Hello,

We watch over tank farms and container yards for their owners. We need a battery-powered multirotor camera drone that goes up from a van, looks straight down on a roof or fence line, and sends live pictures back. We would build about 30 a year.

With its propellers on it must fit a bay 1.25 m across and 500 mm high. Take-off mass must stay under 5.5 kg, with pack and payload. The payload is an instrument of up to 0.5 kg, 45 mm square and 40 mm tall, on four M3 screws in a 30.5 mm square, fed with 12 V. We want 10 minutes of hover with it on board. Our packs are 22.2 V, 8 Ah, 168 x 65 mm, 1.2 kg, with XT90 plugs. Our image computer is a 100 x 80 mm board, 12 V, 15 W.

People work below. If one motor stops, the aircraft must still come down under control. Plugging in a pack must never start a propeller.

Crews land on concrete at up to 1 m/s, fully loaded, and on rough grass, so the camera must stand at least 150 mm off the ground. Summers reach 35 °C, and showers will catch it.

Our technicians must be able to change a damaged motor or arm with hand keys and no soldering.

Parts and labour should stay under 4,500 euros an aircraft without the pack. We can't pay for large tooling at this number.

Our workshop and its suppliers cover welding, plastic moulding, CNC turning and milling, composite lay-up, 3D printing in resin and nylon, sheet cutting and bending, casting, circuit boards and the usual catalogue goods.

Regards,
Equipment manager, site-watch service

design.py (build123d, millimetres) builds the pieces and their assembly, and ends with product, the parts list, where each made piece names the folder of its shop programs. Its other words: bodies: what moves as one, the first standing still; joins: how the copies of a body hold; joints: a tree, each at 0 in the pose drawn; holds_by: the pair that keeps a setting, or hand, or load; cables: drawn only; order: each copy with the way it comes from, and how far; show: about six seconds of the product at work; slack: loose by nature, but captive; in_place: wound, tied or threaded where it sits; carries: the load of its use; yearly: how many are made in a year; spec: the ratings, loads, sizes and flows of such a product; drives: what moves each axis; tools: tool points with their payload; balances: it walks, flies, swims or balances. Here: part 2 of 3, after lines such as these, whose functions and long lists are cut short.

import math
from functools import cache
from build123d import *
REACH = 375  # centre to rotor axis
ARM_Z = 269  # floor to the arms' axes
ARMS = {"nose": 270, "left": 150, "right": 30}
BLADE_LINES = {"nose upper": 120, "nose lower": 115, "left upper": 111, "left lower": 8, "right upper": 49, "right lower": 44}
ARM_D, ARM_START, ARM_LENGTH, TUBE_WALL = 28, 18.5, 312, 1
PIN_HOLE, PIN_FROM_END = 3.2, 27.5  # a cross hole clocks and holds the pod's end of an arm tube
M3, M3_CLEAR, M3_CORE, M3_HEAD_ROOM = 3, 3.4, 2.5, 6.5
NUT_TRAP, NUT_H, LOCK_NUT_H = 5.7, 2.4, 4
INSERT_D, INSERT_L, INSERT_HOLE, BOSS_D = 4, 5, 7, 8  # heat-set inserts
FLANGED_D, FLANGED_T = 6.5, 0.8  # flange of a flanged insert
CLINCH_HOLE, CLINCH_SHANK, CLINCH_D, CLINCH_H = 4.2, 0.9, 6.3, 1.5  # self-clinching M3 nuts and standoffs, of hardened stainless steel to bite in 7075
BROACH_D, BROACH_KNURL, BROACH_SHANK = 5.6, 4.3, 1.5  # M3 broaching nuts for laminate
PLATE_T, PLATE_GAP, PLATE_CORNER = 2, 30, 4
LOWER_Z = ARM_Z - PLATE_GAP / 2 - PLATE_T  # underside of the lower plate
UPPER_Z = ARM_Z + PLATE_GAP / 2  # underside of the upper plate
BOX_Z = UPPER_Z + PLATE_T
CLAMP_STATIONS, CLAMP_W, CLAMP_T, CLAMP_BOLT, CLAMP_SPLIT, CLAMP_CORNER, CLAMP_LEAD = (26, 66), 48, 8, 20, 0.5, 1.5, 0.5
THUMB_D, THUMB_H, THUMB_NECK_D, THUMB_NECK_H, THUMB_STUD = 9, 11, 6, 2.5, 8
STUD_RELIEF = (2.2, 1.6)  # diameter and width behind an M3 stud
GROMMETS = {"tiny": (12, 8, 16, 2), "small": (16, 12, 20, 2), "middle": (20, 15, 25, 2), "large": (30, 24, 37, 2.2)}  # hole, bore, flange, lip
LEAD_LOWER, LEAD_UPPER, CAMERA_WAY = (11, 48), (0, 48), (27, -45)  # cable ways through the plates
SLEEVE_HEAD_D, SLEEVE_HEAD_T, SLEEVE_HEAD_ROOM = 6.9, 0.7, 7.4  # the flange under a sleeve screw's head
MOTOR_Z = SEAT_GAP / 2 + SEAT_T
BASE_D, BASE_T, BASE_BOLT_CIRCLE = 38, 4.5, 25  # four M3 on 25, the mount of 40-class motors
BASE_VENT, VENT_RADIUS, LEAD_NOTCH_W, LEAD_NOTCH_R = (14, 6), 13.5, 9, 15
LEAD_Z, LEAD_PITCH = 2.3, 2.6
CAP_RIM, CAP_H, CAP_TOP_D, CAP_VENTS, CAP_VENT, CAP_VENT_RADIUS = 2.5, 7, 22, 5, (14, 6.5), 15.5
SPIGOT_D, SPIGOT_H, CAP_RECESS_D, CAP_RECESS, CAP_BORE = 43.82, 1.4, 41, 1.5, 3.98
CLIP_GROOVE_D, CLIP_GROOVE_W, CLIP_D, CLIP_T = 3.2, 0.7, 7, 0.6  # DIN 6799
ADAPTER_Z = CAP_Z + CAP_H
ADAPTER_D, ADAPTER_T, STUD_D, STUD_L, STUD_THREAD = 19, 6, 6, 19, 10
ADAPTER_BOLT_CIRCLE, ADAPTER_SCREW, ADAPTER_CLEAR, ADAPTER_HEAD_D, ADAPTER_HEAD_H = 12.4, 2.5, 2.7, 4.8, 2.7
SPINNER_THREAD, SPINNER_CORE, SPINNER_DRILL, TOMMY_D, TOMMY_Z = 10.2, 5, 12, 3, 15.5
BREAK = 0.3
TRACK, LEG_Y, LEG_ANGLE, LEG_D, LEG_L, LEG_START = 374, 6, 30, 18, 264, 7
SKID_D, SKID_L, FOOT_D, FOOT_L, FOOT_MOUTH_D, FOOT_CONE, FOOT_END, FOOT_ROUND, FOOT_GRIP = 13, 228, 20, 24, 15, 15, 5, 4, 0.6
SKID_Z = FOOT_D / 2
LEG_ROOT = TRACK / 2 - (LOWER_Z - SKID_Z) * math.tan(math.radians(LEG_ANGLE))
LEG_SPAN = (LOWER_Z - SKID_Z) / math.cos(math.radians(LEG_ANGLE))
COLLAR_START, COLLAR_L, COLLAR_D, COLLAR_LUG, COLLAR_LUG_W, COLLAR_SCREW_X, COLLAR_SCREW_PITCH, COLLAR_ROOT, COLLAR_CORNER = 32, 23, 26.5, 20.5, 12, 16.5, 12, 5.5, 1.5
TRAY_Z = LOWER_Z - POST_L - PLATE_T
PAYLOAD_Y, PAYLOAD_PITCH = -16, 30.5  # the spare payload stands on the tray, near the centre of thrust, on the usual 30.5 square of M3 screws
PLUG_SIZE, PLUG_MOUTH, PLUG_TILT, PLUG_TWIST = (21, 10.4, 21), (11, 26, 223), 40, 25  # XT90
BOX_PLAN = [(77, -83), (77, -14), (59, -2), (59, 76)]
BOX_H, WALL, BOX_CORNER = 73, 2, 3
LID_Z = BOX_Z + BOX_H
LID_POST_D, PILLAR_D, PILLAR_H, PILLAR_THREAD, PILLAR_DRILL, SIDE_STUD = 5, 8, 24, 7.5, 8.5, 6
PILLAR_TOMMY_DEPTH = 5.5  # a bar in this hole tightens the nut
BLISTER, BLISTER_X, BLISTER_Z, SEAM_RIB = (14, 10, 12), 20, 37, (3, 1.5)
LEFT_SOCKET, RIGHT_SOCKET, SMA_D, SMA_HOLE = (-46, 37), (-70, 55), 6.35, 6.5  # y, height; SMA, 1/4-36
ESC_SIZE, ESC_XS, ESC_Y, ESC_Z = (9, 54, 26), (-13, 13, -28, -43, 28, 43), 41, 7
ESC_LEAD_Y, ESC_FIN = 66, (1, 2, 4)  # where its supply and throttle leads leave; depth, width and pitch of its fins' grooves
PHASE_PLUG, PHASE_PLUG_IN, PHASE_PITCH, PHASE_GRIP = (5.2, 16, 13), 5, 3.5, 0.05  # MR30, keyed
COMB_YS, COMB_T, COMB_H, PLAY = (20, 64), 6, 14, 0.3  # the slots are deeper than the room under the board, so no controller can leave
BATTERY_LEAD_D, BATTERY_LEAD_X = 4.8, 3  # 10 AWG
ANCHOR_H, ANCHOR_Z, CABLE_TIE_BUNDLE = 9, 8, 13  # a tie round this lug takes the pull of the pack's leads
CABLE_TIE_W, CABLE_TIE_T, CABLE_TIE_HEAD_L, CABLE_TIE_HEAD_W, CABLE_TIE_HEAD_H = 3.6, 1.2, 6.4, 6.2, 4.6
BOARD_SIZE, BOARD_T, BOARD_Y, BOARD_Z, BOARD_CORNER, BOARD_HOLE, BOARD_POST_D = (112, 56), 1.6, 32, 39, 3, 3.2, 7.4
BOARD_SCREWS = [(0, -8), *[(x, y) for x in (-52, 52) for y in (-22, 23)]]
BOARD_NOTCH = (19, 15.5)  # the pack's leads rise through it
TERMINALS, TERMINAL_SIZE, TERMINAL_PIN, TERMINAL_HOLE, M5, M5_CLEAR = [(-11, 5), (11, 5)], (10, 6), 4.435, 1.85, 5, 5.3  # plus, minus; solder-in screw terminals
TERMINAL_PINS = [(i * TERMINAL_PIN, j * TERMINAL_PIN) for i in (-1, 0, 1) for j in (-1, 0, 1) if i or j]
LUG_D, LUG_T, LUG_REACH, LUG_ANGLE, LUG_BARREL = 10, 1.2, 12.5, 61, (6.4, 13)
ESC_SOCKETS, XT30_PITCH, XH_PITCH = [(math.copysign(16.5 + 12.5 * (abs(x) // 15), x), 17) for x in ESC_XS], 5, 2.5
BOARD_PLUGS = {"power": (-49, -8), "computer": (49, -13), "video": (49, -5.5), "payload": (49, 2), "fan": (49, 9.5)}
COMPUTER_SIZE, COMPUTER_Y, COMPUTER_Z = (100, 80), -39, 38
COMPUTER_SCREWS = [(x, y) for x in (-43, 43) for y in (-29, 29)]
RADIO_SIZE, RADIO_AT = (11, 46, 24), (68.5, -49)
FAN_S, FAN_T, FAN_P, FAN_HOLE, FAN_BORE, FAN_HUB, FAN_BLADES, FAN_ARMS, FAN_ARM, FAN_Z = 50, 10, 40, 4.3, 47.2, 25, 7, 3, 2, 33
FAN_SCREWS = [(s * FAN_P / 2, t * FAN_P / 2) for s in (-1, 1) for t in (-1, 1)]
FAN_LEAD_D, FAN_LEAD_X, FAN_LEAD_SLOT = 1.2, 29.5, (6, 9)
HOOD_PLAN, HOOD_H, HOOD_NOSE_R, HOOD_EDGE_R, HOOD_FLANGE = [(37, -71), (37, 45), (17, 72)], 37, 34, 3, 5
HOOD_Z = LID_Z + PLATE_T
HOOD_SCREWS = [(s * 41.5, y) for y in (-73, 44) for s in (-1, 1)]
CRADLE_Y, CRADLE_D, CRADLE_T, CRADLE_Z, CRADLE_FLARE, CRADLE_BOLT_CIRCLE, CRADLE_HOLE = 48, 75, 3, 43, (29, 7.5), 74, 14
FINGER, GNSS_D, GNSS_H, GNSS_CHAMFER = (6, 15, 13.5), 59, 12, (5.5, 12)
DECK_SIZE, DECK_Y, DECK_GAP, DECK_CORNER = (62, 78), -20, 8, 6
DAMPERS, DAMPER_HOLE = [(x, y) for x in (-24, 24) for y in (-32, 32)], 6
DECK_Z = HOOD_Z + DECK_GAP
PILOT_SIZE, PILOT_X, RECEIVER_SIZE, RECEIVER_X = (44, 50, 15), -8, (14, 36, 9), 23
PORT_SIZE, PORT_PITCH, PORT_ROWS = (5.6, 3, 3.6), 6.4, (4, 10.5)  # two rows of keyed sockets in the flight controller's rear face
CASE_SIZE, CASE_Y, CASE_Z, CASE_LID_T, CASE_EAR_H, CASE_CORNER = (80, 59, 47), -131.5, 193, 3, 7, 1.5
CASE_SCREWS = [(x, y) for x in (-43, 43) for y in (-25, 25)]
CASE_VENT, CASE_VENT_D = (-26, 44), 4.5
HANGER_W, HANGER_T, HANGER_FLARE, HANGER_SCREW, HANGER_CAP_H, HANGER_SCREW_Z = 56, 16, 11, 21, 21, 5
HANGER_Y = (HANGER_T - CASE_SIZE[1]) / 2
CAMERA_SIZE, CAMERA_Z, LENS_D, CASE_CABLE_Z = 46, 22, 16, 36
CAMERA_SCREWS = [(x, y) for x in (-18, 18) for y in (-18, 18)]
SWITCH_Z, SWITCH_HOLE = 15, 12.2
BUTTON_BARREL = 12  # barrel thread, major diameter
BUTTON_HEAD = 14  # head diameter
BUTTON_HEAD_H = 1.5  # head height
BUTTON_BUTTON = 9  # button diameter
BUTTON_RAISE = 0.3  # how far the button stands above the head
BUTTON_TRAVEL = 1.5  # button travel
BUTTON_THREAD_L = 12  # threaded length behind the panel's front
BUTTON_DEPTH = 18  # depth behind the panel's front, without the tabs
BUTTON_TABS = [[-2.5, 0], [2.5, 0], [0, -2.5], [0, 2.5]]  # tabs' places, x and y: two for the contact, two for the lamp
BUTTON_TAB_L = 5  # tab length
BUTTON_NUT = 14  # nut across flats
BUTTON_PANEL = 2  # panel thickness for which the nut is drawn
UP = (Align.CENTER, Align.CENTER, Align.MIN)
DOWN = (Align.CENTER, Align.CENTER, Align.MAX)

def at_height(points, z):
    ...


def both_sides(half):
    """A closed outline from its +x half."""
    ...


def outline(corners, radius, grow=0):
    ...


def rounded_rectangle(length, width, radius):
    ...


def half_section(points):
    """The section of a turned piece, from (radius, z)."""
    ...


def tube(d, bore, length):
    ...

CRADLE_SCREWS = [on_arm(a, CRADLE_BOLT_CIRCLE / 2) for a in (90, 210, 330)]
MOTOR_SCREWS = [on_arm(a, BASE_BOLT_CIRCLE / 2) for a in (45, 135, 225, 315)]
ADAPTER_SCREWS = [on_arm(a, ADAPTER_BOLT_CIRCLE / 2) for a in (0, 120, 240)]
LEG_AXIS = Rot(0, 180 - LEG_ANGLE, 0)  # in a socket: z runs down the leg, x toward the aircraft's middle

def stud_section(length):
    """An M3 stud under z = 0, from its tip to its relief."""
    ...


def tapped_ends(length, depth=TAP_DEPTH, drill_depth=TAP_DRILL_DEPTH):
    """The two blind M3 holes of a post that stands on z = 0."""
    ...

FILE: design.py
def make_controller_deck():
    with BuildPart() as deck:
        with BuildSketch():
            RectangleRounded(*DECK_SIZE, DECK_CORNER)
            with Locations(*DAMPERS):
                Circle(DAMPER_HOLE / 2, mode=Mode.SUBTRACT)
        extrude(amount=PLATE_T)
    return deck.part


def make_front_lid_post():
    with BuildPart() as post:
        Cylinder(LID_POST_D / 2, BOX_H, align=UP)
        chamfer(post.edges().filter_by(GeomType.CIRCLE), BREAK)
        add(tapped_ends(BOX_H), mode=Mode.SUBTRACT)
    return post.part


def make_side_lid_post():
    length = BOX_H - PILLAR_H
    with BuildPart() as post:
        r = LID_POST_D / 2
        revolve(half_section([*stud_section(SIDE_STUD), (r, 0), (r, length - BREAK), (r - BREAK, length), (0, length)]), Axis.Z)
        add(tapped_ends(length)[0], mode=Mode.SUBTRACT)
    return post.part


def make_pillar_nut():
    with BuildPart() as nut:
        Cylinder(PILLAR_D / 2, PILLAR_H, align=UP)
        chamfer(nut.edges().filter_by(GeomType.CIRCLE), BREAK)
        add(tapped_ends(PILLAR_H, PILLAR_THREAD, PILLAR_DRILL), mode=Mode.SUBTRACT)
        with Locations(Location((0, PILLAR_D / 2, PILLAR_H / 2), (-90, 0, 0))):
            Cylinder(TOMMY_D / 2, PILLAR_TOMMY_DEPTH, align=DOWN, mode=Mode.SUBTRACT)
    return nut.part


def hood_body(inset):
    with BuildPart() as body:
        with BuildSketch(Plane.YZ) as side:
            with Locations((HOOD_PLAN[0][1] + inset + 0.1, -HOOD_H)):
                Rectangle(5 * HOOD_H, 2 * HOOD_H - inset, align=Align.MIN)
            fillet(side.vertices().group_by(Axis.X)[0].sort_by(Axis.Y)[-1], HOOD_NOSE_R - inset)
        extrude(amount=HOOD_PLAN[0][0] - inset - 0.1, both=True)
        fillet(body.edges().filter_by(GeomType.CIRCLE), HOOD_EDGE_R - inset)
        extrude(outline(both_sides(HOOD_PLAN), 1, -inset), HOOD_H, mode=Mode.INTERSECT)
    return body.part


def make_hood():
    with BuildPart() as hood:
        add(hood_body(0))
        with BuildSketch():
            add(outline(both_sides(HOOD_PLAN), PLATE_CORNER, HOOD_FLANGE))
            with Locations(*HOOD_SCREWS):
                Circle(BOSS_D / 2)
        extrude(amount=WALL)
        with Locations((0, CRADLE_Y, CRADLE_FLARE[0])):
            Cone(CRADLE_D / 2 - CRADLE_FLARE[1] - 1, CRADLE_D / 2, CRADLE_FLARE[1], align=UP)
        with Locations((0, CRADLE_Y, CRADLE_Z)):
            Cylinder(CRADLE_D / 2, CRADLE_Z - sum(CRADLE_FLARE), align=DOWN)
            with Locations(*CRADLE_SCREWS):
                Cylinder(BOSS_D / 2, INSERT_HOLE + 0.5, align=DOWN)
        add(hood_body(WALL), mode=Mode.SUBTRACT)
        with Locations((0, CRADLE_Y, CRADLE_Z)):
            Cylinder(GNSS_D / 2 - 3, CRADLE_Z - HOOD_H + WALL + 1, align=DOWN, mode=Mode.SUBTRACT)
            with Locations(*CRADLE_SCREWS):
                Cylinder(INSERT_D / 2, INSERT_L + 1, align=DOWN, mode=Mode.SUBTRACT)
        with Locations(*HOOD_SCREWS):
            Hole(M3_CLEAR / 2)
        with Locations(Plane.XZ.offset(-HOOD_PLAN[-1][1])), Locations((0, SWITCH_Z)):
            Hole(SWITCH_HOLE / 2, WALL)
    return hood.part


def make_receiver_cradle():
    with BuildPart() as cradle:
        Cylinder(CRADLE_D / 2, CRADLE_T, align=UP)
        with Locations(*CRADLE_SCREWS):
            Cylinder(BOSS_D / 2, CRADLE_T, align=UP)
        with BuildSketch(Plane.XY.offset(CRADLE_T)):
            with PolarLocations(GNSS_D / 2 + PLAY + FINGER[0] / 2, 3, 30):
                RectangleRounded(*FINGER[:2], 1)
        extrude(amount=FINGER[2])
        chamfer(cradle.edges().group_by(Axis.Z)[-1], 0.5)
        Hole(CRADLE_HOLE / 2)
        with Locations(*CRADLE_SCREWS):
            Hole(M3_CLEAR / 2)
    return cradle.part


def board_outline():
    with BuildSketch() as sketch:
        Rectangle(*BOARD_SIZE)
        with Locations((0, BOARD_SIZE[1] / 2)):
            Rectangle(*BOARD_NOTCH, align=(Align.CENTER, Align.MAX), mode=Mode.SUBTRACT)
        fillet(sketch.vertices(), BOARD_CORNER)
    return sketch.sketch


def make_power_board():
    with BuildPart() as board:
        extrude(board_outline(), BOARD_T)
        with Locations(*BOARD_SCREWS):
            Hole(BOARD_HOLE / 2)
        with Locations(*TERMINALS):
            Hole(M5_CLEAR / 2)
            with Locations(*TERMINAL_PINS):
                Hole(TERMINAL_HOLE / 2)
    return board.part


# ======== Camera box
def make_camera_box():
    length, width, height = CASE_SIZE
    with BuildPart() as box:
        extrude(rounded_rectangle(length, width, CASE_CORNER), height)
        with Locations(*at_height(CASE_SCREWS, height)):
            Cylinder(BOSS_D / 2, CASE_EAR_H, align=DOWN)
        with Locations((0, 0, WALL)):
            Box(length - 2 * WALL, width - 2 * WALL, height, align=UP, mode=Mode.SUBTRACT)
        with Locations(*CAMERA_SCREWS):
            Cylinder(BOSS_D / 2, CAMERA_Z, align=UP)
        with Locations(*at_height(CAMERA_SCREWS, CAMERA_Z), *at_height(CASE_SCREWS, height)):
            Cylinder(INSERT_D / 2, INSERT_HOLE, align=DOWN, mode=Mode.SUBTRACT)
        Hole(LENS_D / 2 + 1)  # the lens looks down
        with Locations(Plane.XZ.offset(width / 2)), Locations(CASE_VENT):
            Hole(CASE_VENT_D / 2, WALL)
        with Locations(Plane.XZ.offset(-width / 2)), Locations((CAMERA_WAY[0], CASE_CABLE_Z)):
            Hole(GROMMETS["tiny"][0] / 2, WALL)
    return box.part


HANGER_Z = ARM_Z - CASE_Z - CASE_SIZE[2]  # the arm's axis over the box's rim


def make_camera_hanger():
    """The camera box's lid, with the lower half of the collar round the nose arm."""
    top = HANGER_Z - CLAMP_SPLIT / 2
    with BuildPart() as hanger:
        with BuildSketch():
            RectangleRounded(*CASE_SIZE[:2], CASE_CORNER)
            with Locations(*CASE_SCREWS):
                Circle(BOSS_D / 2)
        extrude(amount=CASE_LID_T)
        with BuildSketch(Plane.XZ.offset(-HANGER_Y)):
            Rectangle(HANGER_W, top, align=(Align.CENTER, Align.MIN))
            Rectangle(HANGER_W + 2 * HANGER_FLARE - 1, CASE_LID_T + HANGER_FLARE, align=(Align.CENTER, Align.MIN))
            with Locations(*[(s * (HANGER_W / 2 + HANGER_FLARE), CASE_LID_T + HANGER_FLARE + 0.3) for s in (-1, 1)]):
                Circle(HANGER_FLARE, mode=Mode.SUBTRACT)
        extrude(amount=HANGER_T / 2, both=True)
        with BuildSketch(Plane.YZ):
            with Locations((HANGER_Y + HANGER_T / 2, CASE_LID_T)):
                Rectangle(HANGER_FLARE - 1, HANGER_FLARE - 1, align=Align.MIN)
                with Locations((HANGER_FLARE + 0.1, HANGER_FLARE + 0.3)):
                    Circle(HANGER_FLARE, mode=Mode.SUBTRACT)
        extrude(amount=HANGER_W / 2 - 0.5, both=True)
        with Locations(Plane.XZ), Locations((0, HANGER_Z)):
            Hole(ARM_D / 2)
        with Locations((0, HANGER_Y, HANGER_Z - ARM_D / 2)):  # peg that keeps the camera plumb
            Cylinder((PIN_HOLE - PLAY) / 2, 2 * (TUBE_WALL + 0.5))
        with Locations(*[(s * HANGER_SCREW, HANGER_Y, top) for s in (-1, 1)]):
            Cylinder(INSERT_D / 2, INSERT_HOLE + 1, align=DOWN, mode=Mode.SUBTRACT)
        with Locations(*CASE_SCREWS):
            Hole(M3_CLEAR / 2)
    return hanger.part


def make_hanger_cap():
    with BuildPart() as cap:
        with BuildSketch(Plane.XZ):
            Ellipse(HANGER_W / 2, HANGER_CAP_H)
            Circle(ARM_D / 2, mode=Mode.SUBTRACT)
        extrude(amount=HANGER_T / 2, both=True)
        split(bisect_by=Plane.XY.offset(CLAMP_SPLIT / 2))
        with Locations(*[(s * HANGER_SCREW, 0, HANGER_CAP_H) for s in (-1, 1)]):
            CounterBoreHole(M3_CLEAR / 2, M3_HEAD_ROOM / 2, HANGER_CAP_H - HANGER_SCREW_Z)
    return cap.part


# ======== Bought parts
@cache
def cap_screw(d, length):
    head, key = {2.5: (4.5, 2), 3: (5.5, 2.5), 5: (8.5, 4)}[d]
    with BuildPart() as screw:
        Cylinder(head / 2, d, align=UP)
        Cylinder(d / 2, length, align=DOWN)
        chamfer([screw.edges().sort_by(Axis.Z)[k] for k in (0, -1)], 0.1 * d)
        with BuildSketch(Plane.XY.offset(d)):
            RegularPolygon(key / 2, 6, major_radius=False)
        extrude(amount=-0.55 * d, mode=Mode.SUBTRACT)
    return screw.part


@cache
def button_screw(length):
    with BuildPart() as screw:
        with BuildSketch(Plane.XZ):
            with BuildLine():
                Polyline((1.3, 1.65), (0, 1.65), (0, -length), (1.15, -length), (1.5, 0.35 - length), (1.5, 0), (2.85, 0), (2.85, 0.25))
                RadiusArc((2.85, 0.25), (1.3, 1.65), -3)
            make_face()
        revolve(axis=Axis.Z)
        with BuildSketch(Plane.XY.offset(1.65)):
            RegularPolygon(1, 6, major_radius=False)
        extrude(amount=-1.1, mode=Mode.SUBTRACT)
    return screw.part


@cache
def hex_nut(flats=5.5, height=NUT_H, bore=M3, collar=0):
    with BuildPart() as nut:
        with BuildSketch():
            RegularPolygon(flats / 2, 6, major_radius=False)
        extrude(amount=height)
        if collar:
            Cylinder(flats / 2 - 0.2, collar, align=UP)
        Hole(bore / 2)
    return nut.part


def make_insert():
    with BuildPart() as insert:
        Cylinder(INSERT_D / 2, INSERT_L, align=DOWN)
        Hole(M3 / 2)
    return insert.part


def flanged(d, bore, length, flange_d, flange_t):
    """An insert, sleeve or press-in nut: its shank runs down from z = 0, and its flange or body stands on it."""
    with BuildPart() as bush:
        Cylinder(d / 2, length, align=DOWN)
        Cylinder(flange_d / 2, flange_t, align=UP)
        Hole(bore / 2)
    return bush.part


def make_sleeve_screw():
    with BuildPart() as screw:
        Cylinder(SLEEVE_HEAD_D / 2, SLEEVE_HEAD_T, align=UP)
        with Locations((0, 0, SLEEVE_HEAD_T)):
            add(button_screw(12 + SLEEVE_HEAD_T))
    return screw.part


def make_pack_terminal():
    with BuildPart() as terminal:
        Box(TERMINAL_SIZE[0], *TERMINAL_SIZE, align=UP)
        Hole(M5 / 2)
        with Locations(*TERMINAL_PINS):
            Box(1.13, 1.13, BOARD_T + 1, align=DOWN)
    return terminal.part


def make_pack_lug():
    """Its eye lies on z = 0, and its barrel hangs from the tongue's end."""
    with BuildPart() as lug:
        with BuildSketch():
            Circle(LUG_D / 2)
            SlotCenterPoint((LUG_REACH / 2, 0), (LUG_REACH, 0), LUG_BARREL[0])
            Circle(M5_CLEAR / 2, mode=Mode.SUBTRACT)
        extrude(amount=LUG_T)
        with Locations((LUG_REACH, 0)):
            Cylinder(LUG_BARREL[0] / 2, LUG_BARREL[1], align=DOWN)
    return lug.part


def phase_plug_outline():
    with BuildSketch() as sketch:
        Rectangle(PHASE_PLUG[0], PHASE_PLUG[2])
        chamfer(sketch.vertices().group_by(Axis.Y)[-1], 1.5)
    return sketch.sketch


def make_phase_plug():
    with BuildPart() as plug:
        extrude(phase_plug_outline(), PHASE_PLUG[1])
    return plug.part


def make_fan_frame():
    """The outlet face, with the struts, lies on z = 0."""
    with BuildPart() as frame:
        extrude(rounded_rectangle(FAN_S, FAN_S, 4), FAN_T)
        Hole(FAN_BORE / 2)
        with Locations(*FAN_SCREWS):
            Hole(FAN_HOLE / 2)
        Cylinder(FAN_HUB / 2, FAN_ARM, align=UP)
        with PolarLocations((FAN_HUB + FAN_BORE) / 4, FAN_ARMS):
            Box((FAN_BORE - FAN_HUB) / 2 + 1, 2 * FAN_ARM, FAN_ARM, align=UP)
    return frame.part


def make_fan_rotor():
    low, high = FAN_ARM + 0.4, FAN_T - 0.5
    with BuildPart() as rotor:
        with Locations((0, 0, (low + high) / 2)):
            Cylinder(FAN_HUB / 2, high - low)
            with PolarLocations((FAN_HUB + FAN_BORE) / 4 - 1.2, FAN_BLADES):
                Box((FAN_BORE - FAN_HUB) / 2, 9, 0.8, rotation=(38, 0, 0))
    return rotor.part


def make_shaft_clip():
    with BuildPart() as clip:
        with BuildSketch():
            Circle(CLIP_D / 2)
            Circle(CLIP_GROOVE_D / 2, mode=Mode.SUBTRACT)
            Polygon((0, -1.2), (CLIP_D / 2, -1.9), (CLIP_D / 2, 1.9), (0, 1.2), align=None, mode=Mode.SUBTRACT)
        extrude(amount=CLIP_T)
    return clip.part


@cache
def grommet(size):
    hole, bore, flange, lip = GROMMETS[size]
    with BuildPart() as ring:
        with Locations((0, 0, -lip), (0, 0, PLATE_T)):
            Cylinder(flange / 2, lip, align=UP)
        fillet(ring.edges().filter_by(GeomType.CIRCLE), 0.4 * lip)
        Cylinder(hole / 2, PLATE_T, align=UP)
        Hole(bore / 2)
        fillet([e for e in ring.edges().filter_by(GeomType.CIRCLE) if abs(e.radius - bore / 2) < 0.01], 0.2 * lip)
    return ring.part


def make_cable_tie():
    r = CABLE_TIE_BUNDLE / 2
    with BuildPart() as tie:
        with Locations((-r - CABLE_TIE_T / 2, 0, -r - CABLE_TIE_HEAD_H / 2)):
            Box(CABLE_TIE_HEAD_L, CABLE_TIE_HEAD_W, CABLE_TIE_HEAD_H)
            fillet(tie.edges().filter_by(Axis.Z), CABLE_TIE_HEAD_L / 5)
            fillet(tie.faces().sort_by(Axis.Z)[0].edges(), CABLE_TIE_T / 3)
            Box(CABLE_TIE_T * 2, CABLE_TIE_W + 0.6, CABLE_TIE_HEAD_H, mode=Mode.SUBTRACT)  # the slot for the tail
            Box(CABLE_TIE_T, CABLE_TIE_W, CABLE_TIE_HEAD_H)  # the tail, cut flush
        with BuildSketch(Plane.XZ):  # the strap leaves the head sideways and comes back down into it
            Circle(r + CABLE_TIE_T)
            with Locations((-(r + CABLE_TIE_T) / 2, -(r + CABLE_TIE_T) / 2)):
                Rectangle(r + CABLE_TIE_T, r + CABLE_TIE_T)
            Circle(r, mode=Mode.SUBTRACT)
            with Locations((-r / 2, -r / 2)):
                Rectangle(r, r, mode=Mode.SUBTRACT)
        extrude(amount=CABLE_TIE_W / 2, both=True)
    return tie.part


def make_deck_damper():
    with BuildPart() as damper:
        Cylinder(DAMPER_HOLE / 2, DECK_GAP + 2 * PLATE_T)
        Cylinder(DAMPER_HOLE / 2 + 1.5, DECK_GAP)
        with Locations(*[(0, 0, s * (DECK_GAP / 2 + PLATE_T + 0.75)) for s in (-1, 1)]):
            Cylinder(DAMPER_HOLE / 2 + 1, 1.5)
        with BuildSketch(Plane.XZ):
            with Locations((DAMPER_HOLE / 2, 0)):
                Circle(DAMPER_HOLE / 2 - 0.2)
        revolve(axis=Axis.Z)
        Hole(1.5)
    return damper.part


def module(size, corner=2):
    """The case of a bought electronics module."""
    with BuildPart() as case:
        extrude(rounded_rectangle(*size[:2], corner), size[2])
        chamfer(case.edges().group_by(Axis.Z)[-1], 0.6)
    return case.part


def make_speed_controller():
    with BuildPart() as esc:
        add(module(ESC_SIZE, 1))
        depth, width, pitch = ESC_FIN
        with Locations(*[(s * ESC_SIZE[0] / 2, 0, ESC_SIZE[2] / 2 + k * pitch) for s in (-1, 1) for k in range(-1, 3)]):  # fins of its heat sink, along the draught
            Box(2 * depth, ESC_SIZE[1], width, mode=Mode.SUBTRACT)
        with BuildSketch(Plane.XZ.offset(ESC_SIZE[1] / 2)):  # the motor's keyed socket
            with Locations((0, ESC_SIZE[2] / 2)):
                add(phase_plug_outline())
            offset(amount=-PHASE_GRIP / 2, kind=Kind.INTERSECTION)
        extrude(amount=-PHASE_PLUG_IN, mode=Mode.SUBTRACT)
    return esc.part


def make_flight_controller():
    with BuildPart() as unit:
        add(module(PILOT_SIZE, 4))
        with Locations((0, -PILOT_SIZE[1] / 4, PILOT_SIZE[2])):  # cover of the damped inertial sensors
            Box(PILOT_SIZE[0] / 2, PILOT_SIZE[1] / 3, 3)
        with Locations(*[(0, (PILOT_SIZE[1] - PORT_SIZE[1]) / 2, z) for z in PORT_ROWS]), GridLocations(PORT_PITCH, 0, 6, 1):
            Box(*PORT_SIZE, mode=Mode.SUBTRACT)
    return unit.part


def make_computer():
    with BuildPart() as unit:
        extrude(rounded_rectangle(*COMPUTER_SIZE, 3), BOARD_T)
        with Locations(*COMPUTER_SCREWS):
            Hole(BOARD_HOLE / 2)
        with Locations((0, 0, BOARD_T)):
            Box(62, 44, 8, align=UP)  # module under its heat sink
            with GridLocations(4, 0, 15, 1):
                Box(1.4, 42, 17, align=UP)
            with Locations((0, 0, 17)):  # fan
                Box(40, 40, 8, align=UP)
                with Locations((0, 0, 2)):
                    add(tube(37, 16, 6), mode=Mode.SUBTRACT)
            with Locations((0, COMPUTER_SIZE[1] / 2 - 4)):  # row of keyed sockets
                Box(72, 6, 6, align=UP)
            with Locations(*[(s * BLISTER_X, 8 - COMPUTER_SIZE[1] / 2) for s in (-1, 1)]):
                Box(14, 15, 7, align=UP)
        with Locations((CAMERA_WAY[0], CAMERA_WAY[1] - COMPUTER_Y)):
            Box(12, 6, 5, align=DOWN)
    return unit.part


def make_camera():
    with BuildPart() as camera:
        extrude(rounded_rectangle(CAMERA_SIZE, CAMERA_SIZE, 3), BOARD_T)
        with Locations(*CAMERA_SCREWS):
            Hole(BOARD_HOLE / 2)
        Box(22, 22, 7, align=DOWN)
        Cylinder(LENS_D / 2, CAMERA_Z - 1, align=DOWN)
        Box(26, 26, CASE_CABLE_Z - CAMERA_Z + 3, align=UP)
    return camera.part


def make_satellite_receiver():
    with BuildPart() as puck:
        r = GNSS_D / 2
        revolve(half_section([(0, 0), (r, 0), (r, GNSS_H - GNSS_CHAMFER[0]), (r - GNSS_CHAMFER[1], GNSS_H), (0, GNSS_H)]), Axis.Z)
        fillet(puck.edges().filter_by(GeomType.CIRCLE).sort_by(Axis.Z)[1:], 2)
    return puck.part


def make_antenna_socket():
    """SMA bulkhead jack; z = 0 is the wall's outer face."""
    with BuildPart() as jack:
        with Locations((0, 0, -WALL)):
            Cylinder(SMA_D / 2, WALL + 9, align=UP)
            Cylinder(1.8, 7, align=DOWN)
        with BuildSketch(Plane.XY.offset(-WALL)):
            RegularPolygon(4, 6, major_radius=False)
        extrude(amount=-2)
    return jack.part


def make_rod_antenna():
    """z leaves the wall, y is up."""
    with BuildPart() as antenna:
        with Locations((0, 0, 3)):
            Cylinder(4.7, 11, align=UP)
            Cylinder(4.2, 29, align=UP)
            Cylinder(SMA_D / 2, 6.5, align=UP, mode=Mode.SUBTRACT)
        with Locations(Location((0, -5, 32), (-90, 0, 0))):
            Cylinder(4.8, 19, align=UP)
            Cone(4.6, 3.1, 87, align=UP)
        fillet(antenna.edges().sort_by(Axis.Y)[-1], 2.5)
    return antenna.part


def make_whip_elbow():
    with BuildPart() as elbow:
        with BuildSketch(Plane.XY.offset(3)):
            RegularPolygon(4, 6, major_radius=False)
        extrude(amount=9)
        with Locations((0, 0, 3)):
            Cylinder(3.5, 15, align=UP)
            Cylinder(SMA_D / 2, 6.5, align=UP, mode=Mode.SUBTRACT)
        with Locations((0, 0, 21)):
            Box(8.5, 8.5, 8.5)
    return elbow.part


def make_whip_antenna():
    with BuildPart() as whip:
        with Locations(Location((0, -4.25, 21), (90, 0, 0))):
            Cylinder(3.4, 50, align=UP)
        fillet(whip.edges().sort_by(Axis.Y)[0], 2)
    return whip.part


def make_battery_plug():
    """XT90, male; its mouth is at z = 0."""
    w, t, length = PLUG_SIZE
    with BuildPart() as plug:
        with BuildSketch() as face:
            Rectangle(w, t)
            chamfer(face.vertices().group_by(Axis.X)[0], 2.5)
        extrude(amount=length)
        with BuildSketch():
            add(face.sketch)
            offset(amount=-1, kind=Kind.INTERSECTION)
        extrude(amount=11, mode=Mode.SUBTRACT)
        with Locations((-5.5, 0, 1.5), (5.5, 0, 1.5)):
            Cylinder(2.25, 10, align=UP)
    return plug.part


def make_arming_switch():
    with BuildPart() as body:
        with Locations((0, 0, BUTTON_HEAD_H / 2)):
            Cylinder(BUTTON_HEAD / 2, BUTTON_HEAD_H)
        chamfer(body.edges().sort_by(Axis.Z)[-1], 0.8)
        with Locations((0, 0, -BUTTON_THREAD_L / 2)):
            Cylinder(BUTTON_BARREL / 2, BUTTON_THREAD_L)
        with Locations((0, 0, -BUTTON_DEPTH / 2)):
            Cylinder(BUTTON_BARREL / 2 - 1, BUTTON_DEPTH)  # plastic switch block
        with Locations(*[(x, y, -BUTTON_DEPTH - BUTTON_TAB_L / 2) for x, y in BUTTON_TABS]):
            Box(0.5, 2.2, BUTTON_TAB_L)
        with Locations(*[Location((x, y, -BUTTON_DEPTH - BUTTON_TAB_L + 2), (0, 90, 0)) for x, y in BUTTON_TABS]):
            Cylinder(0.6, 1, mode=Mode.SUBTRACT)
        with Locations((0, 0, BUTTON_HEAD_H - 2.6 - BUTTON_TRAVEL)):
            Cylinder(BUTTON_BUTTON / 2 + 0.1, 9, align=UP, mode=Mode.SUBTRACT)
    return body.part


def make_arming_button():
    with BuildPart() as button:
        with Locations((0, 0, BUTTON_HEAD_H - 2.5)):
            Cylinder(BUTTON_BUTTON / 2, 2.5 + BUTTON_RAISE, align=UP)
        fillet(button.edges().sort_by(Axis.Z)[-1], 0.25)
    return button.part


def make_arming_switch_nut():
    with BuildPart() as nut:
        with BuildSketch(Plane.XY.offset(-BUTTON_PANEL)):
            RegularPolygon(BUTTON_NUT / 2, 6, major_radius=False)
            Circle(BUTTON_BARREL / 2 + 0.04, mode=Mode.SUBTRACT)
        extrude(amount=-3)
    return nut.part


# ======== Places
FLIP = Rot(180, 0, 0)


def places(points, z, turn=Rot()):
    return [Pos(x, y, z) * turn for x, y in points]


ARM_AT = [Pos(0, 0, ARM_Z) * Rot(0, 0, a) for a in ARMS.values()]
TUBE_AT = [arm * Pos(ARM_START, 0, 0) * Rot(0, 90, 0) for arm in ARM_AT]
POD_AT = [arm * Pos(REACH, 0, 0) for arm in ARM_AT]
MOTOR_AT = [pod * turn * Pos(0, 0, MOTOR_Z) for pod in POD_AT for turn in (Rot(), FLIP)]
ROTORS = list(BLADE_LINES)
WAYS = [1, -1] * len(ARMS)  # each motor's shaft points up or down
ARM_OF = [a for a in ARMS.values() for _ in range(2)]
BELL_AT = [motor * Rot(0, 0, way * (line - a)) for motor, way, line, a in zip(MOTOR_AT, WAYS, BLADE_LINES.values(), ARM_OF)]
HUB_Z = ADAPTER_Z + ADAPTER_T
CLAMP_AT = [arm * Pos(along, 0, 0) for arm in ARM_AT for along in CLAMP_STATIONS]
SOCKET_AT = [Pos(s * LEG_ROOT, LEG_Y, LOWER_Z) * Rot(0, 0, 90 - 90 * s) for s in (-1, 1)]
LEG_AT = [socket * LEG_AXIS for socket in SOCKET_AT]
COLLAR_AT = [leg * Pos(0, 0, COLLAR_START) for leg in LEG_AT]
TEE_AT = [leg * Pos(0, 0, LEG_SPAN) * FLIP * Rot(0, 0, -90) for leg in LEG_AT]
SKID_AT = [Pos(s * TRACK / 2, LEG_Y, SKID_Z) for s in (-1, 1)]
PLUG_AT = Pos(PLUG_MOUTH) * Rot(-PLUG_TILT, 0, 0) * Rot(0, 0, PLUG_TWIST)
BOARD_AT = Pos(0, BOARD_Y, BOX_Z + BOARD_Z)
COMPUTER_AT = Pos(0, COMPUTER_Y, BOX_Z + COMPUTER_Z)
CRADLE_AT = Pos(0, CRADLE_Y, HOOD_Z + CRADLE_Z)
CASE_AT = Pos(0, CASE_Y, CASE_Z)
HANGER_AT = CASE_AT * Pos(0, 0, CASE_SIZE[2])
COLLAR_CAP_AT = Pos(0, CASE_Y + HANGER_Y, ARM_Z)
SMA_AT = [Plane((s * BOX_PLAN[0][0], y, BOX_Z + z), (0, s, 0), (s, 0, 0)).location for s, (y, z) in ((-1, LEFT_SOCKET), (1, RIGHT_SOCKET))]
SWITCH_PLACE = Pos(0, HOOD_PLAN[-1][1], HOOD_Z + SWITCH_Z) * Rot(-90, 0, 0)
HANGER_SCREWS = [(s * HANGER_SCREW, 0) for s in (-1, 1)]
ACROSS = Plane.XZ.location  # z toward -y
COWL_AT = Plane((0, BOX_PLAN[-1][1], BOX_Z + FAN_Z), (-1, 0, 0), (0, 1, 0)).location
FAN_AT = Pos(0, BOX_PLAN[-1][1] + FAN_T, BOX_Z + FAN_Z) * ACROSS
ESC_AT = places([(x, ESC_Y) for x in ESC_XS], BOX_Z + ESC_Z)
PHASE_PLUG_AT = [esc * Pos(0, PHASE_PLUG_IN - ESC_SIZE[1] / 2, ESC_SIZE[2] / 2) * ACROSS for esc in ESC_AT]
TERMINAL_AT = [BOARD_AT * at for at in places(TERMINALS, BOARD_T)]
LUG_AT = [at * Pos(0, 0, TERMINAL_SIZE[1]) * Rot(0, 0, angle) for at, angle in zip(TERMINAL_AT, (LUG_ANGLE, 180 - LUG_ANGLE))]
SHELL_AT = [pod * turn for turn in (Rot(), FLIP) for pod in POD_AT]  # the three upper halves, then the three lower


# ======== Wiring
def lead(d, finish, *corners):
    """A cable on the frame along straight runs, with an easy bend at each corner."""
    corners = [Vector(c) for c in corners]
    runs = [(b - a).normalized() for a, b in zip(corners, corners[1:])]
    through = [(corners[0], runs[0])]
    for corner, before, after in zip(corners[1:], runs, runs[1:]):
        back = BEND * d * math.tan(math.radians(before.get_angle(after)) / 2)
        through += [(corner - before * back, before), (corner + after * back, after)]
    through.append((corners[-1], runs[-1]))
    return {"d": d, "finish": finish, "through": [["frame", [round(v, 2) for v in p], [round(v, 3) for v in way]] for p, way in through]}


def spot(at, *point):
    return (at * Pos(*point)).position


def phase_lead(rotor, phase):
    """From a winding through the pod, the tube and the middle of the frame, round a service loop under the computer, to its plug."""
    arm, way, s = ARM_AT[rotor // 2], WAYS[rotor], math.copysign(1, ESC_XS[rotor])
    side, height = (phase - 1) * LEAD_PITCH, way * (MOTOR_Z + LEAD_Z)
    riser, end = spot(arm, RISERS[way], side, height), spot(PHASE_PLUG_AT[rotor], 0, (phase - 1) * PHASE_PITCH, PHASE_PLUG[1])
    loop = [(s * x, y, end.Z) for x, y in PHASE_LOOPS[abs(ESC_XS[rotor]) // 15]]
    return lead(PHASE_D, ("red rubber", "black rubber", "yellow rubber")[phase], spot(arm, REACH - LEAD_NOTCH_R - 2.5, side, height), riser,
                (riser.X, riser.Y, end.Z), *loop, (end.X, end.Y - 4, end.Z), end)


def battery_lead(pole):
    s, lug = 2 * pole - 1, spot(LUG_AT[pole], LUG_REACH, 0, -LUG_BARREL[1])
    start, corner = spot(PLUG_AT, s * BATTERY_LEAD_X, 0, PLUG_SIZE[2]), spot(PLUG_AT, s * BATTERY_LEAD_X, 0, PLUG_SIZE[2] + 10)
    cable = lead(BATTERY_LEAD_D, ("red rubber", "black rubber")[pole], start, corner, (corner.X, corner.Y, LOWER_Z + 6), (s * BATTERY_LEAD_X, LEAD_UPPER[1], UPPER_Z - 3),
                 (s * BATTERY_LEAD_X, LEAD_UPPER[1], BOX_Z + COMB_H), (lug.X, lug.Y, lug.Z - 8), lug)
    cable["through"][0][0] = "battery plug"
    return cable

def supply_lead(n, pole):
    """From a speed controller up behind the power board, and over into its XT30 socket."""
    side = (2 * pole - 1) * XT30_PITCH / 2
    pin = spot(BOARD_AT, ESC_SOCKETS[n][0] + side, ESC_SOCKETS[n][1], BOARD_T)
    return lead(PHASE_D, ("black rubber", "red rubber")[pole], (ESC_XS[n] + side, ESC_LEAD_Y, ESC_TOP), (ESC_XS[n] + side, ESC_LEAD_Y, ARCH_Z), (pin.X, pin.Y, ARCH_Z), pin)


def throttle_lead(n):
    x, socket = ESC_XS[n], port(sorted(ESC_XS).index(ESC_XS[n]), 1)
    return lead(SIGNAL_D, "white rubber", (x, ESC_LEAD_Y, ESC_TOP), (x, ESC_LEAD_Y, THROTTLE_Z), (socket[0], 36, THROTTLE_Z), (socket[0], 36, socket[2]), socket)


def board_plug(name, z=BOARD_AT.position.Z + BOARD_T):
    return (BOARD_PLUGS[name][0], BOARD_Y + BOARD_PLUGS[name][1], z)


def fan_lead(pole):
    """From the fan's frame through the slot beside it, up the wall and over to its socket."""
    s = 1 - 2 * pole
    apart, pin = Vector(0, s, s) * FAN_LEAD_D * 0.6, Vector(-s * XH_PITCH / 2, 0, 0)
    run = [spot(FAN_AT, FAN_S / 2, 0, FAN_ARM), spot(FAN_AT, FAN_LEAD_X, 0, FAN_ARM + 2), spot(FAN_AT, FAN_LEAD_X, 0, FAN_T + 5), Vector(FAN_LEAD_X, BOX_PLAN[-1][1] - 5, LOOM_Z)]
    return lead(FAN_LEAD_D, ("red rubber", "black rubber")[pole], *[p + apart for p in run], *[pin + p for p in ((50, 62, LOOM_Z), board_plug("fan", LOOM_Z), board_plug("fan"))])


def port(column, row=0):
    return (PILOT_X + (column - 2.5) * PORT_PITCH, DECK_Y + PILOT_SIZE[1] / 2 - PORT_SIZE[1], DECK_Z + PLATE_T + PORT_ROWS[row])


def from_pilot(name, y, z, *rest, d=None):
    """From a socket in the flight controller's rear face to y, and there up or down to z."""
    socket = port(PILOT_PORTS.index(name))
    return lead(d or SIGNAL_D, "black rubber", socket, (socket[0], y, socket[2]), (socket[0], y, z), *rest)


BEND, PHASE_D, USB_D, POWER_D, SIGNAL_D, COAX_D = 3.4, 2.4, 3, 2.6, 1.6, 1.8  # bend radius in diameters; cables
RISERS = {1: 9.5, -1: 5.5}
PHASE_LOOPS = [[(-8, -44), (13, -44)], [(2, -36), (28, -36)], [(-2, -56), (19, -56), (19, -24)]]  # for the inner, middle and outer controllers
PILOT_PORTS = ["power", "radio", "satellite", "computer", "switch", "receiver"]  # the lower row; the upper one takes the six throttles
PORT_Z, LOOM_Z, THROTTLE_Z, ARCH_Z, HOOD_LOOP_Z = port(0)[2], LID_Z - 9, LID_Z - 3.5, LID_Z - 7, HOOD_Z + HOOD_H - 6
RADIO_TOP, SOCKET_ROW = BOX_Z + WALL + RADIO_SIZE[2], spot(COMPUTER_AT, 0, COMPUTER_SIZE[1] / 2 - 4, BOARD_T + 6)
ESC_TOP, CASE_PORT_Z = BOX_Z + ESC_Z + ESC_SIZE[2], CASE_Z + CASE_CABLE_Z


# ======== Pieces and their order
def named(piece, *numbers):
    return [f"{piece}-{n}" for n in numbers]


def batch(piece, size, index=0):
    """The copies of a piece in the index-th set of so many."""
    return named(piece, *range(size * index + 1, size * (index + 1) + 1))


def put(copies, way=None, travel=40, at=Location()):
    """A step of assembly; way is given in the place at."""
    copies = [copies] if isinstance(copies, str) else copies
    return {"put": copies, "from": [round(v, 5) for v in spot(at, *way) - at.position], "travel": travel} if way else {"put": copies}


def bearing(n):
    return [f"Bearing outer ring-{n}", f"Bearing inner ring-{n}"]


def rotor_copies(i):
    whole = ["Shaft clip", "Motor shaft", "Rotor magnets", "Flux ring", "Bell cap", "Propeller adapter", "Propeller washer", "Spinner nut"]
    return [*[f"{piece}-{i + 1}" for piece in whole], propeller_copy(i), *batch("Bearing inner ring", 2, i), *batch("Shaft shim", 2, i), *batch("Adapter screw, thread lock", 3, i)]


def propeller_copy(i):
    return f"{('Upper', 'Lower')[i % 2]} propeller-{i // 2 + 1}"


ABOVE, BELOW = (0, 0, 1), (0, 0, -1)


def motor_steps(i):
    n, at, seat = i + 1, BELL_AT[i], f"{('Upper', 'Lower')[i % 2]} motor seat-{i // 2 + 1}"
    whole = [*[f"{piece}-{n}" for piece in MOTOR_PARTS], *bearing(2 * n - 1), *bearing(2 * n), *batch("Shaft shim", 2, i)]
    standoffs = [put(batch("Seat standoff", 4, i // 2), ABOVE, 15, at)] * (i % 2)
    return [{"group": f"motor {n}", "steps": [put(seat), *standoffs, put(whole, ABOVE, 15, at), put(batch("Motor screw, thread lock", 4, i), BELOW, 15, at),
                                               put(f"Propeller adapter-{n}", ABOVE, 15, at), put(batch("Adapter screw, thread lock", 3, i), ABOVE, 30, at)]}]


def arm_steps(k):
    n = k + 1
    return [*motor_steps(2 * k), *motor_steps(2 * k + 1),
            {"group": f"shell {n}", "steps": [put(f"Upper pod shell-{n}"), put(batch("Pod limiter", 4, k), ABOVE, 25)]},
            {"group": f"arm {n}", "steps": [put(f"Lower pod shell-{n}"), put(batch("Pod limiter", 4, k + 3) + batch("Sleeve insert", 4, k), BELOW, 25),
                                             put(f"@motor {2 * n}", ABOVE, 70), put(batch("Lower pod screw, thread lock", 4, k), BELOW, 25),
                                             put(f"Arm tube-{k}" if k else "Nose arm tube-1", ABOVE, 30), put(f"@motor {2 * n - 1}", ABOVE, 30), put(f"@shell {n}", ABOVE, 70),
                                             put(batch("Pod screw, thread lock", 4, k) + batch("Sleeve screw, thread lock", 4, k), ABOVE, 40)]}]


def leg_steps(k):
    n, leg, tee = k + 1, LEG_AT[k], TEE_AT[k]
    return [put(f"Leg socket-{n}", BELOW, 15), put(batch("Socket screw, thread lock", 4, k), BELOW, 60),
            {"group": f"skid {n}", "steps": [put(f"Skid tee-{n}"), put(f"Skid tube-{n}", (0, -1, 0), SKID_L), put(f"Skid cap-{2 * n - 1}", (0, -1, 0)), put(f"Skid cap-{2 * n}", (0, 1, 0)),
                                              put(f"Leg tube-{n}", ABOVE, 40, tee), put(batch("Tee nut", 2, k), (0, 1, 0), 15, tee), put(batch("Tee screw, thread lock", 2, k), (0, -1, 0), 30, tee)]},
            put(f"Leg collar-{n}", ABOVE, 30, leg), put(f"@skid {n}", ABOVE, 55, leg), put(batch("Collar screw, thread lock", 2, k), (0, -1, 0), 20, leg)]


def made(piece, material, finish):
    return {piece: {"folder": piece.lower().replace(" ", "_"), "material": material, "finish": finish}}


def thread(male, d, pitch, start, end):
    return {"male": male, "d": d, "pitch": pitch, "from": [0, 0, start], "to": [0, 0, end]}


def unit(name, finish, material, grams, **more):
    return {"bought": name, "finish": finish, "material": material, "grams": grams, **more}


def carbon_tube(d, length, note=""):
    grams = 1.55e-3 * math.pi * (d - TUBE_WALL) * TUBE_WALL * length
    return unit(f"woven carbon fibre tube {d} x {d - 2 * TUBE_WALL}, cut to {length}{note}", "#26282a plastic", "carbon fibre", round(grams))


def rubber_grommet(size, grams):
    hole, bore, *_ = GROMMETS[size]
    return unit(f"rubber grommet for a {hole} mm hole, {hole} x {bore}, 2 mm panel", "black rubber", "rubber", grams, flexible=True)


AL6061, AL7075, MATT, ANODISED = "aluminium 6061-T6", "aluminium 7075-T6", "#232627 plastic", "black anodised"
MOTOR = "brushless outrunner motor 4008, 400 KV, 22.2 V 450 W, 24 slots, 22 poles, sensorless, balanced"
MOTOR_PARTS = {"Motor base": (ANODISED, AL6061, 14), "Stator core": ("steel", "electrical steel M270-35A", 38), "Stator winding": ("copper", "copper", 26),
               "Rotor magnets": ("nickel", "neodymium", 11), "Flux ring": ("black paint", "mild steel S235", 12), "Bell cap": ("#d0182a anodised", AL6061, 11),
               "Motor shaft": ("stainless steel", "stainless steel 420", 3), "Shaft clip": ("blackened steel", "spring steel", 0.1)}
FAN = "axial fan 50 x 50 x 10, 12 V, 18 m3/h"
SMA, SWITCH, WHIP = "SMA bulkhead jack with nut", "panel push button 12 mm, momentary, flush, 2 A, lit 5 V", "whip antenna 5.8 GHz with SMA elbow"
PIECES = {
    **made("Lower plate", AL7075, ANODISED), **made("Upper plate", AL7075, ANODISED), **made("Battery tray", AL7075, ANODISED),
    **made("Upper motor seat", AL7075, ANODISED), **made("Lower motor seat", AL7075, ANODISED),
    **made("Clamp saddle", AL6061, ANODISED), **made("Clamp cap", AL6061, ANODISED), **made("Leg collar", AL6061, ANODISED),
    **made("Tray post", AL6061, "aluminium"), **made("Pillar nut", AL6061, "aluminium"), **made("Thumb screw", AL7075, "#e8608c anodised"),
    **made("Front lid post", AL6061, ANODISED), **made("Side lid post", AL7075, ANODISED),
    **made("Upper pod shell", "PA12", MATT), **made("Lower pod shell", "PA12", MATT), **made("Side panel", "PA12", "#2c363c plastic"), **made("Leg socket", AL6061, ANODISED),
    **made("Skid tee", "PA12", "#66725c plastic"), **made("Avionics box", "PA12", MATT), **made("Hood", "PA12", MATT), **made("Receiver cradle", "PA12", MATT),
    **made("Camera box", "PA12", MATT), **made("Camera hanger", "PA12", MATT), **made("Hanger cap", "PA12", MATT), **made("Fan cowl", "PA12", MATT),
    **made("Box lid", "phenolic laminate", MATT), **made("Controller deck", "phenolic laminate", MATT),
    **made("Skid cap", "rubber EPDM", "black rubber"), **made("Tray pad", "rubber EPDM", "black rubber"), **made("Power board", "FR4", "green"),
    "Arm tube": carbon_tube(ARM_D, ARM_LENGTH, ", a cross hole and a lock hole"), "Nose arm tube": carbon_tube(ARM_D, ARM_LENGTH, ", a cross hole, a lock hole and a peg hole"),
    "Leg tube": carbon_tube(LEG_D, LEG_L), "Skid tube": carbon_tube(SKID_D, SKID_L),
    "Upper propeller": unit("carbon propeller 15 x 5.5 inch, clockwise", "#2e2e2c plastic", "carbon fibre", 22),
    "Lower propeller": unit("carbon propeller 15 x 5.5 inch, anticlockwise", "#2e2e2c plastic", "carbon fibre", 22),
    **{piece: unit(MOTOR, *sold) for piece, sold in MOTOR_PARTS.items()},
    "Bearing outer ring": unit(MOTOR, "steel", "bearing steel 100Cr6", 0.7), "Bearing inner ring": unit(MOTOR, "steel", "bearing steel 100Cr6", 0.3),
    "Shaft shim": unit(MOTOR, "stainless steel", "stainless steel 304", 0.04),
    "Propeller adapter": unit("bolt-on propeller adapter for the 4008 outrunner, M6 left-hand", ANODISED, AL7075, 5),
    "Propeller washer": unit("propeller washer for an M6 adapter, 17 across", ANODISED, AL6061, 1.1), "Spinner nut": unit("bullet propeller nut M6 left-hand", ANODISED, AL6061, 4),
    # the standoffs and nuts are the hardened kind, for sheet to 88 HRB
    "Seat standoff": {"bought": "STANDOFF M3x8", "finish": "stainless steel"}, "Socket nut": {"bought": "CLINCH M3", "finish": "stainless steel"},
    "Hood nut": unit("broaching nut M3 for laminate", "stainless steel", "stainless steel 303", 0.3, threads=[thread(False, M3, 0.5, -BROACH_SHANK, CLINCH_H)]),
    "Pod limiter": unit("knurled compression limiter M3, 4.5 x 2.5", "stainless steel", "stainless steel 303", 0.15),
    "Sleeve insert": unit("flanged heat-set insert M3 x 5", "nickel", "brass C360", 0.4, threads=[thread(False, M3, 0.5, -INSERT_L, FLANGED_T)]),
    "Sleeve screw, thread lock": unit("flanged button head screw M3 x 12, ISO 7380-2", "blackened steel", "alloy steel 42CrMo4", 0.9, threads=[thread(True, M3, 0.5, 0, -12)]),
    "Pack terminal": unit("solder-in screw terminal M5, 10 x 10, 175 A", "tin", "brass C360", 4.4, threads=[thread(False, M5, 0.8, 0, TERMINAL_SIZE[1])]),
    "Pack lug": unit("crimp cable lug 90 degrees, 6 mm2, M5, sleeved", "tin", "copper", 2.5),
    "Phase plug": unit("MR30 motor plug, three poles, keyed, 15 A lasting, 30 A peak", "#e0a010 plastic", "PA6", 1.5),
    "Fan frame": unit(FAN, "black plastic", "PBT-GF30", 13.9), "Fan rotor": unit(FAN, "dark grey plastic", "PBT-GF30", 9.6),
    "Tie spacer": unit("aluminium round spacer M3 x 30, threaded, outside 6", ANODISED, AL6061, 1.7, threads=[thread(False, M3, 0.5, 0, PLATE_GAP)]),
    "Camera grommet": rubber_grommet("small", 1.25), "Battery grommet": rubber_grommet("middle", 1.99), "Phase grommet": rubber_grommet("large", 4.22),
    "Camera box grommet": rubber_grommet("tiny", 0.95), "Cable tie": unit("cable tie 3.6 x 140, nylon, 180 N", "black plastic", "pa66", 0.71, flexible=True),
    "Deck damper": unit("silicone damper ball for 6 mm holes, 8 high", "#3a6fb0 rubber", "silicone", 0.9),
    **{strap: unit("hook-and-loop battery strap 20 x 300", "black fabric", "fabric", 7, flexible=True) for strap in ("Battery strap", "Rear strap")},
    "Battery plug": unit("XT90 anti-spark battery plug, male, 22.2 V, 90 A lasting, 120 A peak", "#e0a010 plastic", "PA6", 9),
    "Speed controller": unit("brushless speed controller 6S 22.2 V 40 A, sensorless, with heat sink, MR30 socket and XT30 lead", "#8c1c1c anodised", AL6061, 30),
    "Computer": unit("embedded computer 100 x 80, 12 V 15 W, with heat sink and fan", "#3c4a40 plastic", "FR4", 170),
    "Flight controller": unit("flight controller 5 V 2.5 W, with gyros, accelerometers, barometer, buzzer and a safety processor on its outputs", "#c8c8c4 plastic", "ABS", 37),
    "Control receiver": unit("radio control receiver 2.4 GHz, 5 V 0.5 W", "black plastic", "ABS", 7),
    "Data radio": unit("telemetry radio 868 MHz, 5 V 1 W", "#30507c plastic", "ABS", 22),
    "Video transmitter": unit("video transmitter 5.8 GHz, 12 V 3 W", "aluminium", AL6061, 24),
    "Satellite receiver": unit("GNSS receiver with compass, 5 V 0.5 W", "#3c4244 plastic", "ASA", 48),
    "Camera": unit("USB board camera 46 x 46 with lens, 5 V 2 W", "black plastic", "FR4", 60),
    "Antenna socket": unit(SMA, "gold", "brass C360", 3.5, threads=[thread(True, SMA_D, 0.706, -WALL, 9)]),
    "Antenna socket nut": unit(SMA, "gold", "brass C360", 0.5, threads=[thread(False, SMA_D, 0.706, 0, 2.5)]),
    "Rod antenna": unit("rod antenna 868 MHz with elbow, SMA", "black plastic", "TPE", 10, threads=[thread(False, SMA_D, 0.706, 3, 9.5)]),
    "Whip elbow": unit(WHIP, "gold", "brass C360", 6, threads=[thread(False, SMA_D, 0.706, 3, 9.5)]), "Whip antenna": unit(WHIP, "black plastic", "TPE", 3),
    "Arming switch": unit(SWITCH, "stainless steel", "stainless steel 304", 5, threads=[thread(True, BUTTON_BARREL, 0.75, 0, -BUTTON_THREAD_L)]),
    "Arming button": unit(SWITCH, "stainless steel", "stainless steel 304", 0.8),
    "Arming switch nut": unit(SWITCH, "nickel", "brass C360", 1.1, threads=[thread(False, BUTTON_BARREL, 0.75, -BUTTON_PANEL, -BUTTON_PANEL - 3)]),
    **{f"{piece} insert": {"bought": "INSERT M3x5"} for piece in ("Panel", "Box", "Fan", "Hood", "Camera box", "Hanger")},
    **{f"{piece} nut": {"bought": kind} for piece, kind in (("Clamp", "ISO10511 M3"), ("Tee", "ISO4032 M3"))},
    # thumb screws, pillar nuts and side lid posts take thread lock too
    **{piece: {"bought": kind, "finish": "blackened steel"} for kind, pieces in {
        "ISO7380 M3x18": ["Tee screw, thread lock"], "ISO7380 M3x8": ["Pod screw, thread lock", "Camera box screw, thread lock", "Tie screw, thread lock"],
        "ISO7380 M3x6": ["Panel screw, thread lock", "Motor screw, thread lock", "Lower pod screw, thread lock", "Front tray screw, thread lock", "Arm lock screw, thread lock"],
        "ISO4762 M3x16": ["Fan screw, thread lock"], "ISO4762 M3x10": ["Collar screw, thread lock", "Hanger screw, thread lock"],
        "ISO4762 M3x8": ["Box screw, thread lock", "Cradle screw, thread lock"],
        "ISO4762 M3x6": ["Tray screw, thread lock", "Board screw, thread lock", "Computer screw, thread lock", "Lid screw, thread lock", "Hood screw, thread lock", "Camera screw, thread lock"],
        "ISO4762 M2.5x8": ["Adapter screw, thread lock"]}.items() for piece in pieces},
    "Clamp bolt": unit("socket head cap screw M3 x 40, class 12.9, threaded to the head", "blackened steel", "alloy steel 42CrMo4", 2.2, threads=[thread(True, M3, 0.5, 0, -40)]),
    **{f"{piece} screw, thread lock": {"bought": kind, "finish": "stainless steel"} for piece, kind in (("Post", "ISO4762 M3x6"), ("Socket", "ISO4762 M3x12"), ("Terminal", "ISO4762 M5x6"))},
}
for piece, holes, d, pitch, start, end in (("Motor base", MOTOR_SCREWS, M3, 0.5, 0, BASE_T), ("Bell cap", ADAPTER_SCREWS, ADAPTER_SCREW, 0.45, CAP_H, CAP_RECESS)):
    PIECES[piece]["threads"] = [{"male": False, "d": d, "pitch": pitch, "from": [x, y, start], "to": [x, y, end]} for x, y in holes]
# every motor turns clockwise seen from its nut, so the propeller's drag tightens a left-hand thread
PIECES["Propeller adapter"]["threads"] = [{**thread(True, STUD_D, 1, ADAPTER_T + STUD_L - STUD_THREAD, ADAPTER_T + STUD_L), "left": True}]
PIECES["Spinner nut"]["threads"] = [{**thread(False, STUD_D, 1, 0, SPINNER_THREAD), "left": True}]
PIECES["Side lid post"]["threads"] = [thread(True, M3, 0.5, -SIDE_STUD, -STUD_RELIEF[1])]
PIECES["Thumb screw"]["threads"] = [thread(True, M3, 0.5, -THUMB_STUD, -STUD_RELIEF[1])]
PIECES["Pillar nut"]["threads"] = [thread(False, M3, 0.5, 0, PILLAR_THREAD), thread(False, M3, 0.5, PILLAR_H - PILLAR_THREAD, PILLAR_H)]


def all_rotors(turns):
    """Upper rotors turn clockwise seen from above, lower ones anticlockwise; turns holds one number a rotor."""
    return {name: -way * 360 * n for name, way, n in zip(ROTORS, WAYS, turns)}


product = {
    "name": "Coaxial Y6 multirotor drone",
    "yearly": 30,
    "balances": True,
    "pieces": PIECES,
    "bodies": {"frame": ["Lower plate-1"], **{name: rotor_copies(i) for i, name in enumerate(ROTORS)}, "arming button": ["Arming button-1"], "battery plug": ["Battery plug-1"],
               "fan": ["Fan rotor-1"]},
    "joints": [
        *[{"name": name, "type": "hinge", "on": "frame", "moves": name, "at": list(at.position), "axis": [0, 0, 1]} for name, at in zip(ROTORS, MOTOR_AT)],
        {"name": "arming", "type": "slide", "on": "frame", "moves": "arming button", "at": list(spot(SWITCH_PLACE, 0, 0, BUTTON_HEAD_H)), "axis": [0, -1, 0], "range": [0, BUTTON_TRAVEL],
         "holds_by": ["Arming switch-1", "Arming button-1"]},
        {"name": "fan", "type": "hinge", "on": "frame", "moves": "fan", "at": list(FAN_AT.position), "axis": [0, 1, 0]},
        {"name": "plug dangle", "type": "ball", "on": "frame", "moves": "battery plug", "at": list(spot(PLUG_AT, 0, 0, PLUG_SIZE[2])), "axis": [0, 0, 1], "slack": True},
    ],
    # direct drive at 400 KV: 0.35 N m is 15 A, 0.45 N m is 19 A, 7000 rpm at most
    "drives": [{"joint": name, "by": [f"Stator core-{n}", f"Rotor magnets-{n}"], "rated": 0.35, "peak": 0.45, "speed": 42000, "brake": False} for n, name in enumerate(ROTORS, 1)],
    "tools": [{"on": "Battery tray-1", "at": [0, PAYLOAD_Y, TRAY_Z + PLATE_T], "payload_kg": 0.5}],
    "carries": [{"on": ["Battery tray-1"], "newtons": 17}],  # pack and payload
    "joins": [
        *[[f"{a}-{n}", f"{b}-{n}", "clamp"] for n in (1, 2) for a, b in (("Leg collar", "Leg socket"), ("Leg tube", "Leg socket"), ("Leg tube", "Skid tee"), ("Skid tube", "Skid tee"))],
        *[[cap, f"Skid tube-{k + 1}", "press"] for k in range(2) for cap in batch("Skid cap", 2, k)],
        # the inserts are knurled and melted in
        *[[copy, f"Side panel-{k % 2 + 1}", "press"] for k in range(4) for copy in batch("Panel insert", 2, k)],
        *[[copy, f"Lower pod shell-{k + 1}", "press"] for k in range(3) for copy in batch("Sleeve insert", 4, k)],
        *[[copy, host, "press"] for piece, count, host in (("Box insert", 15, "Avionics box-1"), ("Fan insert", 4, "Avionics box-1"), ("Hood insert", 3, "Hood-1"),
                                                           ("Camera box insert", 8, "Camera box-1"), ("Hanger insert", 2, "Camera hanger-1")) for copy in batch(piece, count)],
        *[[copy, f"{('Upper', 'Lower')[k // 3]} pod shell-{k % 3 + 1}", "press"] for k in range(6) for copy in batch("Pod limiter", 4, k)],
        *[[copy, f"Lower motor seat-{k + 1}", "press"] for k in range(3) for copy in batch("Seat standoff", 4, k)],
        *[[copy, "Lower plate-1", "press"] for copy in batch("Socket nut", 8)], *[[copy, "Box lid-1", "press"] for copy in batch("Hood nut", 4)],
        *[[copy, "Power board-1", "solder"] for copy in batch("Pack terminal", 2)],
        *[[f"Phase plug-{n}", f"Speed controller-{n}", "press"] for n in range(1, 7)],  # held by its sprung contacts
        ["Cable tie-1", "Avionics box-1", "tie"],
        *[[strap, "Battery tray-1", "tie"] for strap in ("Battery strap-1", "Rear strap-1")],  # threaded through two slots and shut by its hooks
        ["Tray pad-1", "Battery tray-1", "glue"],
        *[[copy, plate, "snap"] for copy in batch("Deck damper", 4) for plate in ("Box lid-1", "Controller deck-1")],
        # double-sided tape, which peels off for a change
        *[[copy, "Avionics box-1", "glue"] for copy in (*batch("Speed controller", 6), "Data radio-1", "Video transmitter-1")],
        ["Flight controller-1", "Controller deck-1", "glue"], ["Control receiver-1", "Controller deck-1", "glue"], ["Satellite receiver-1", "Receiver cradle-1", "glue"],
    ],
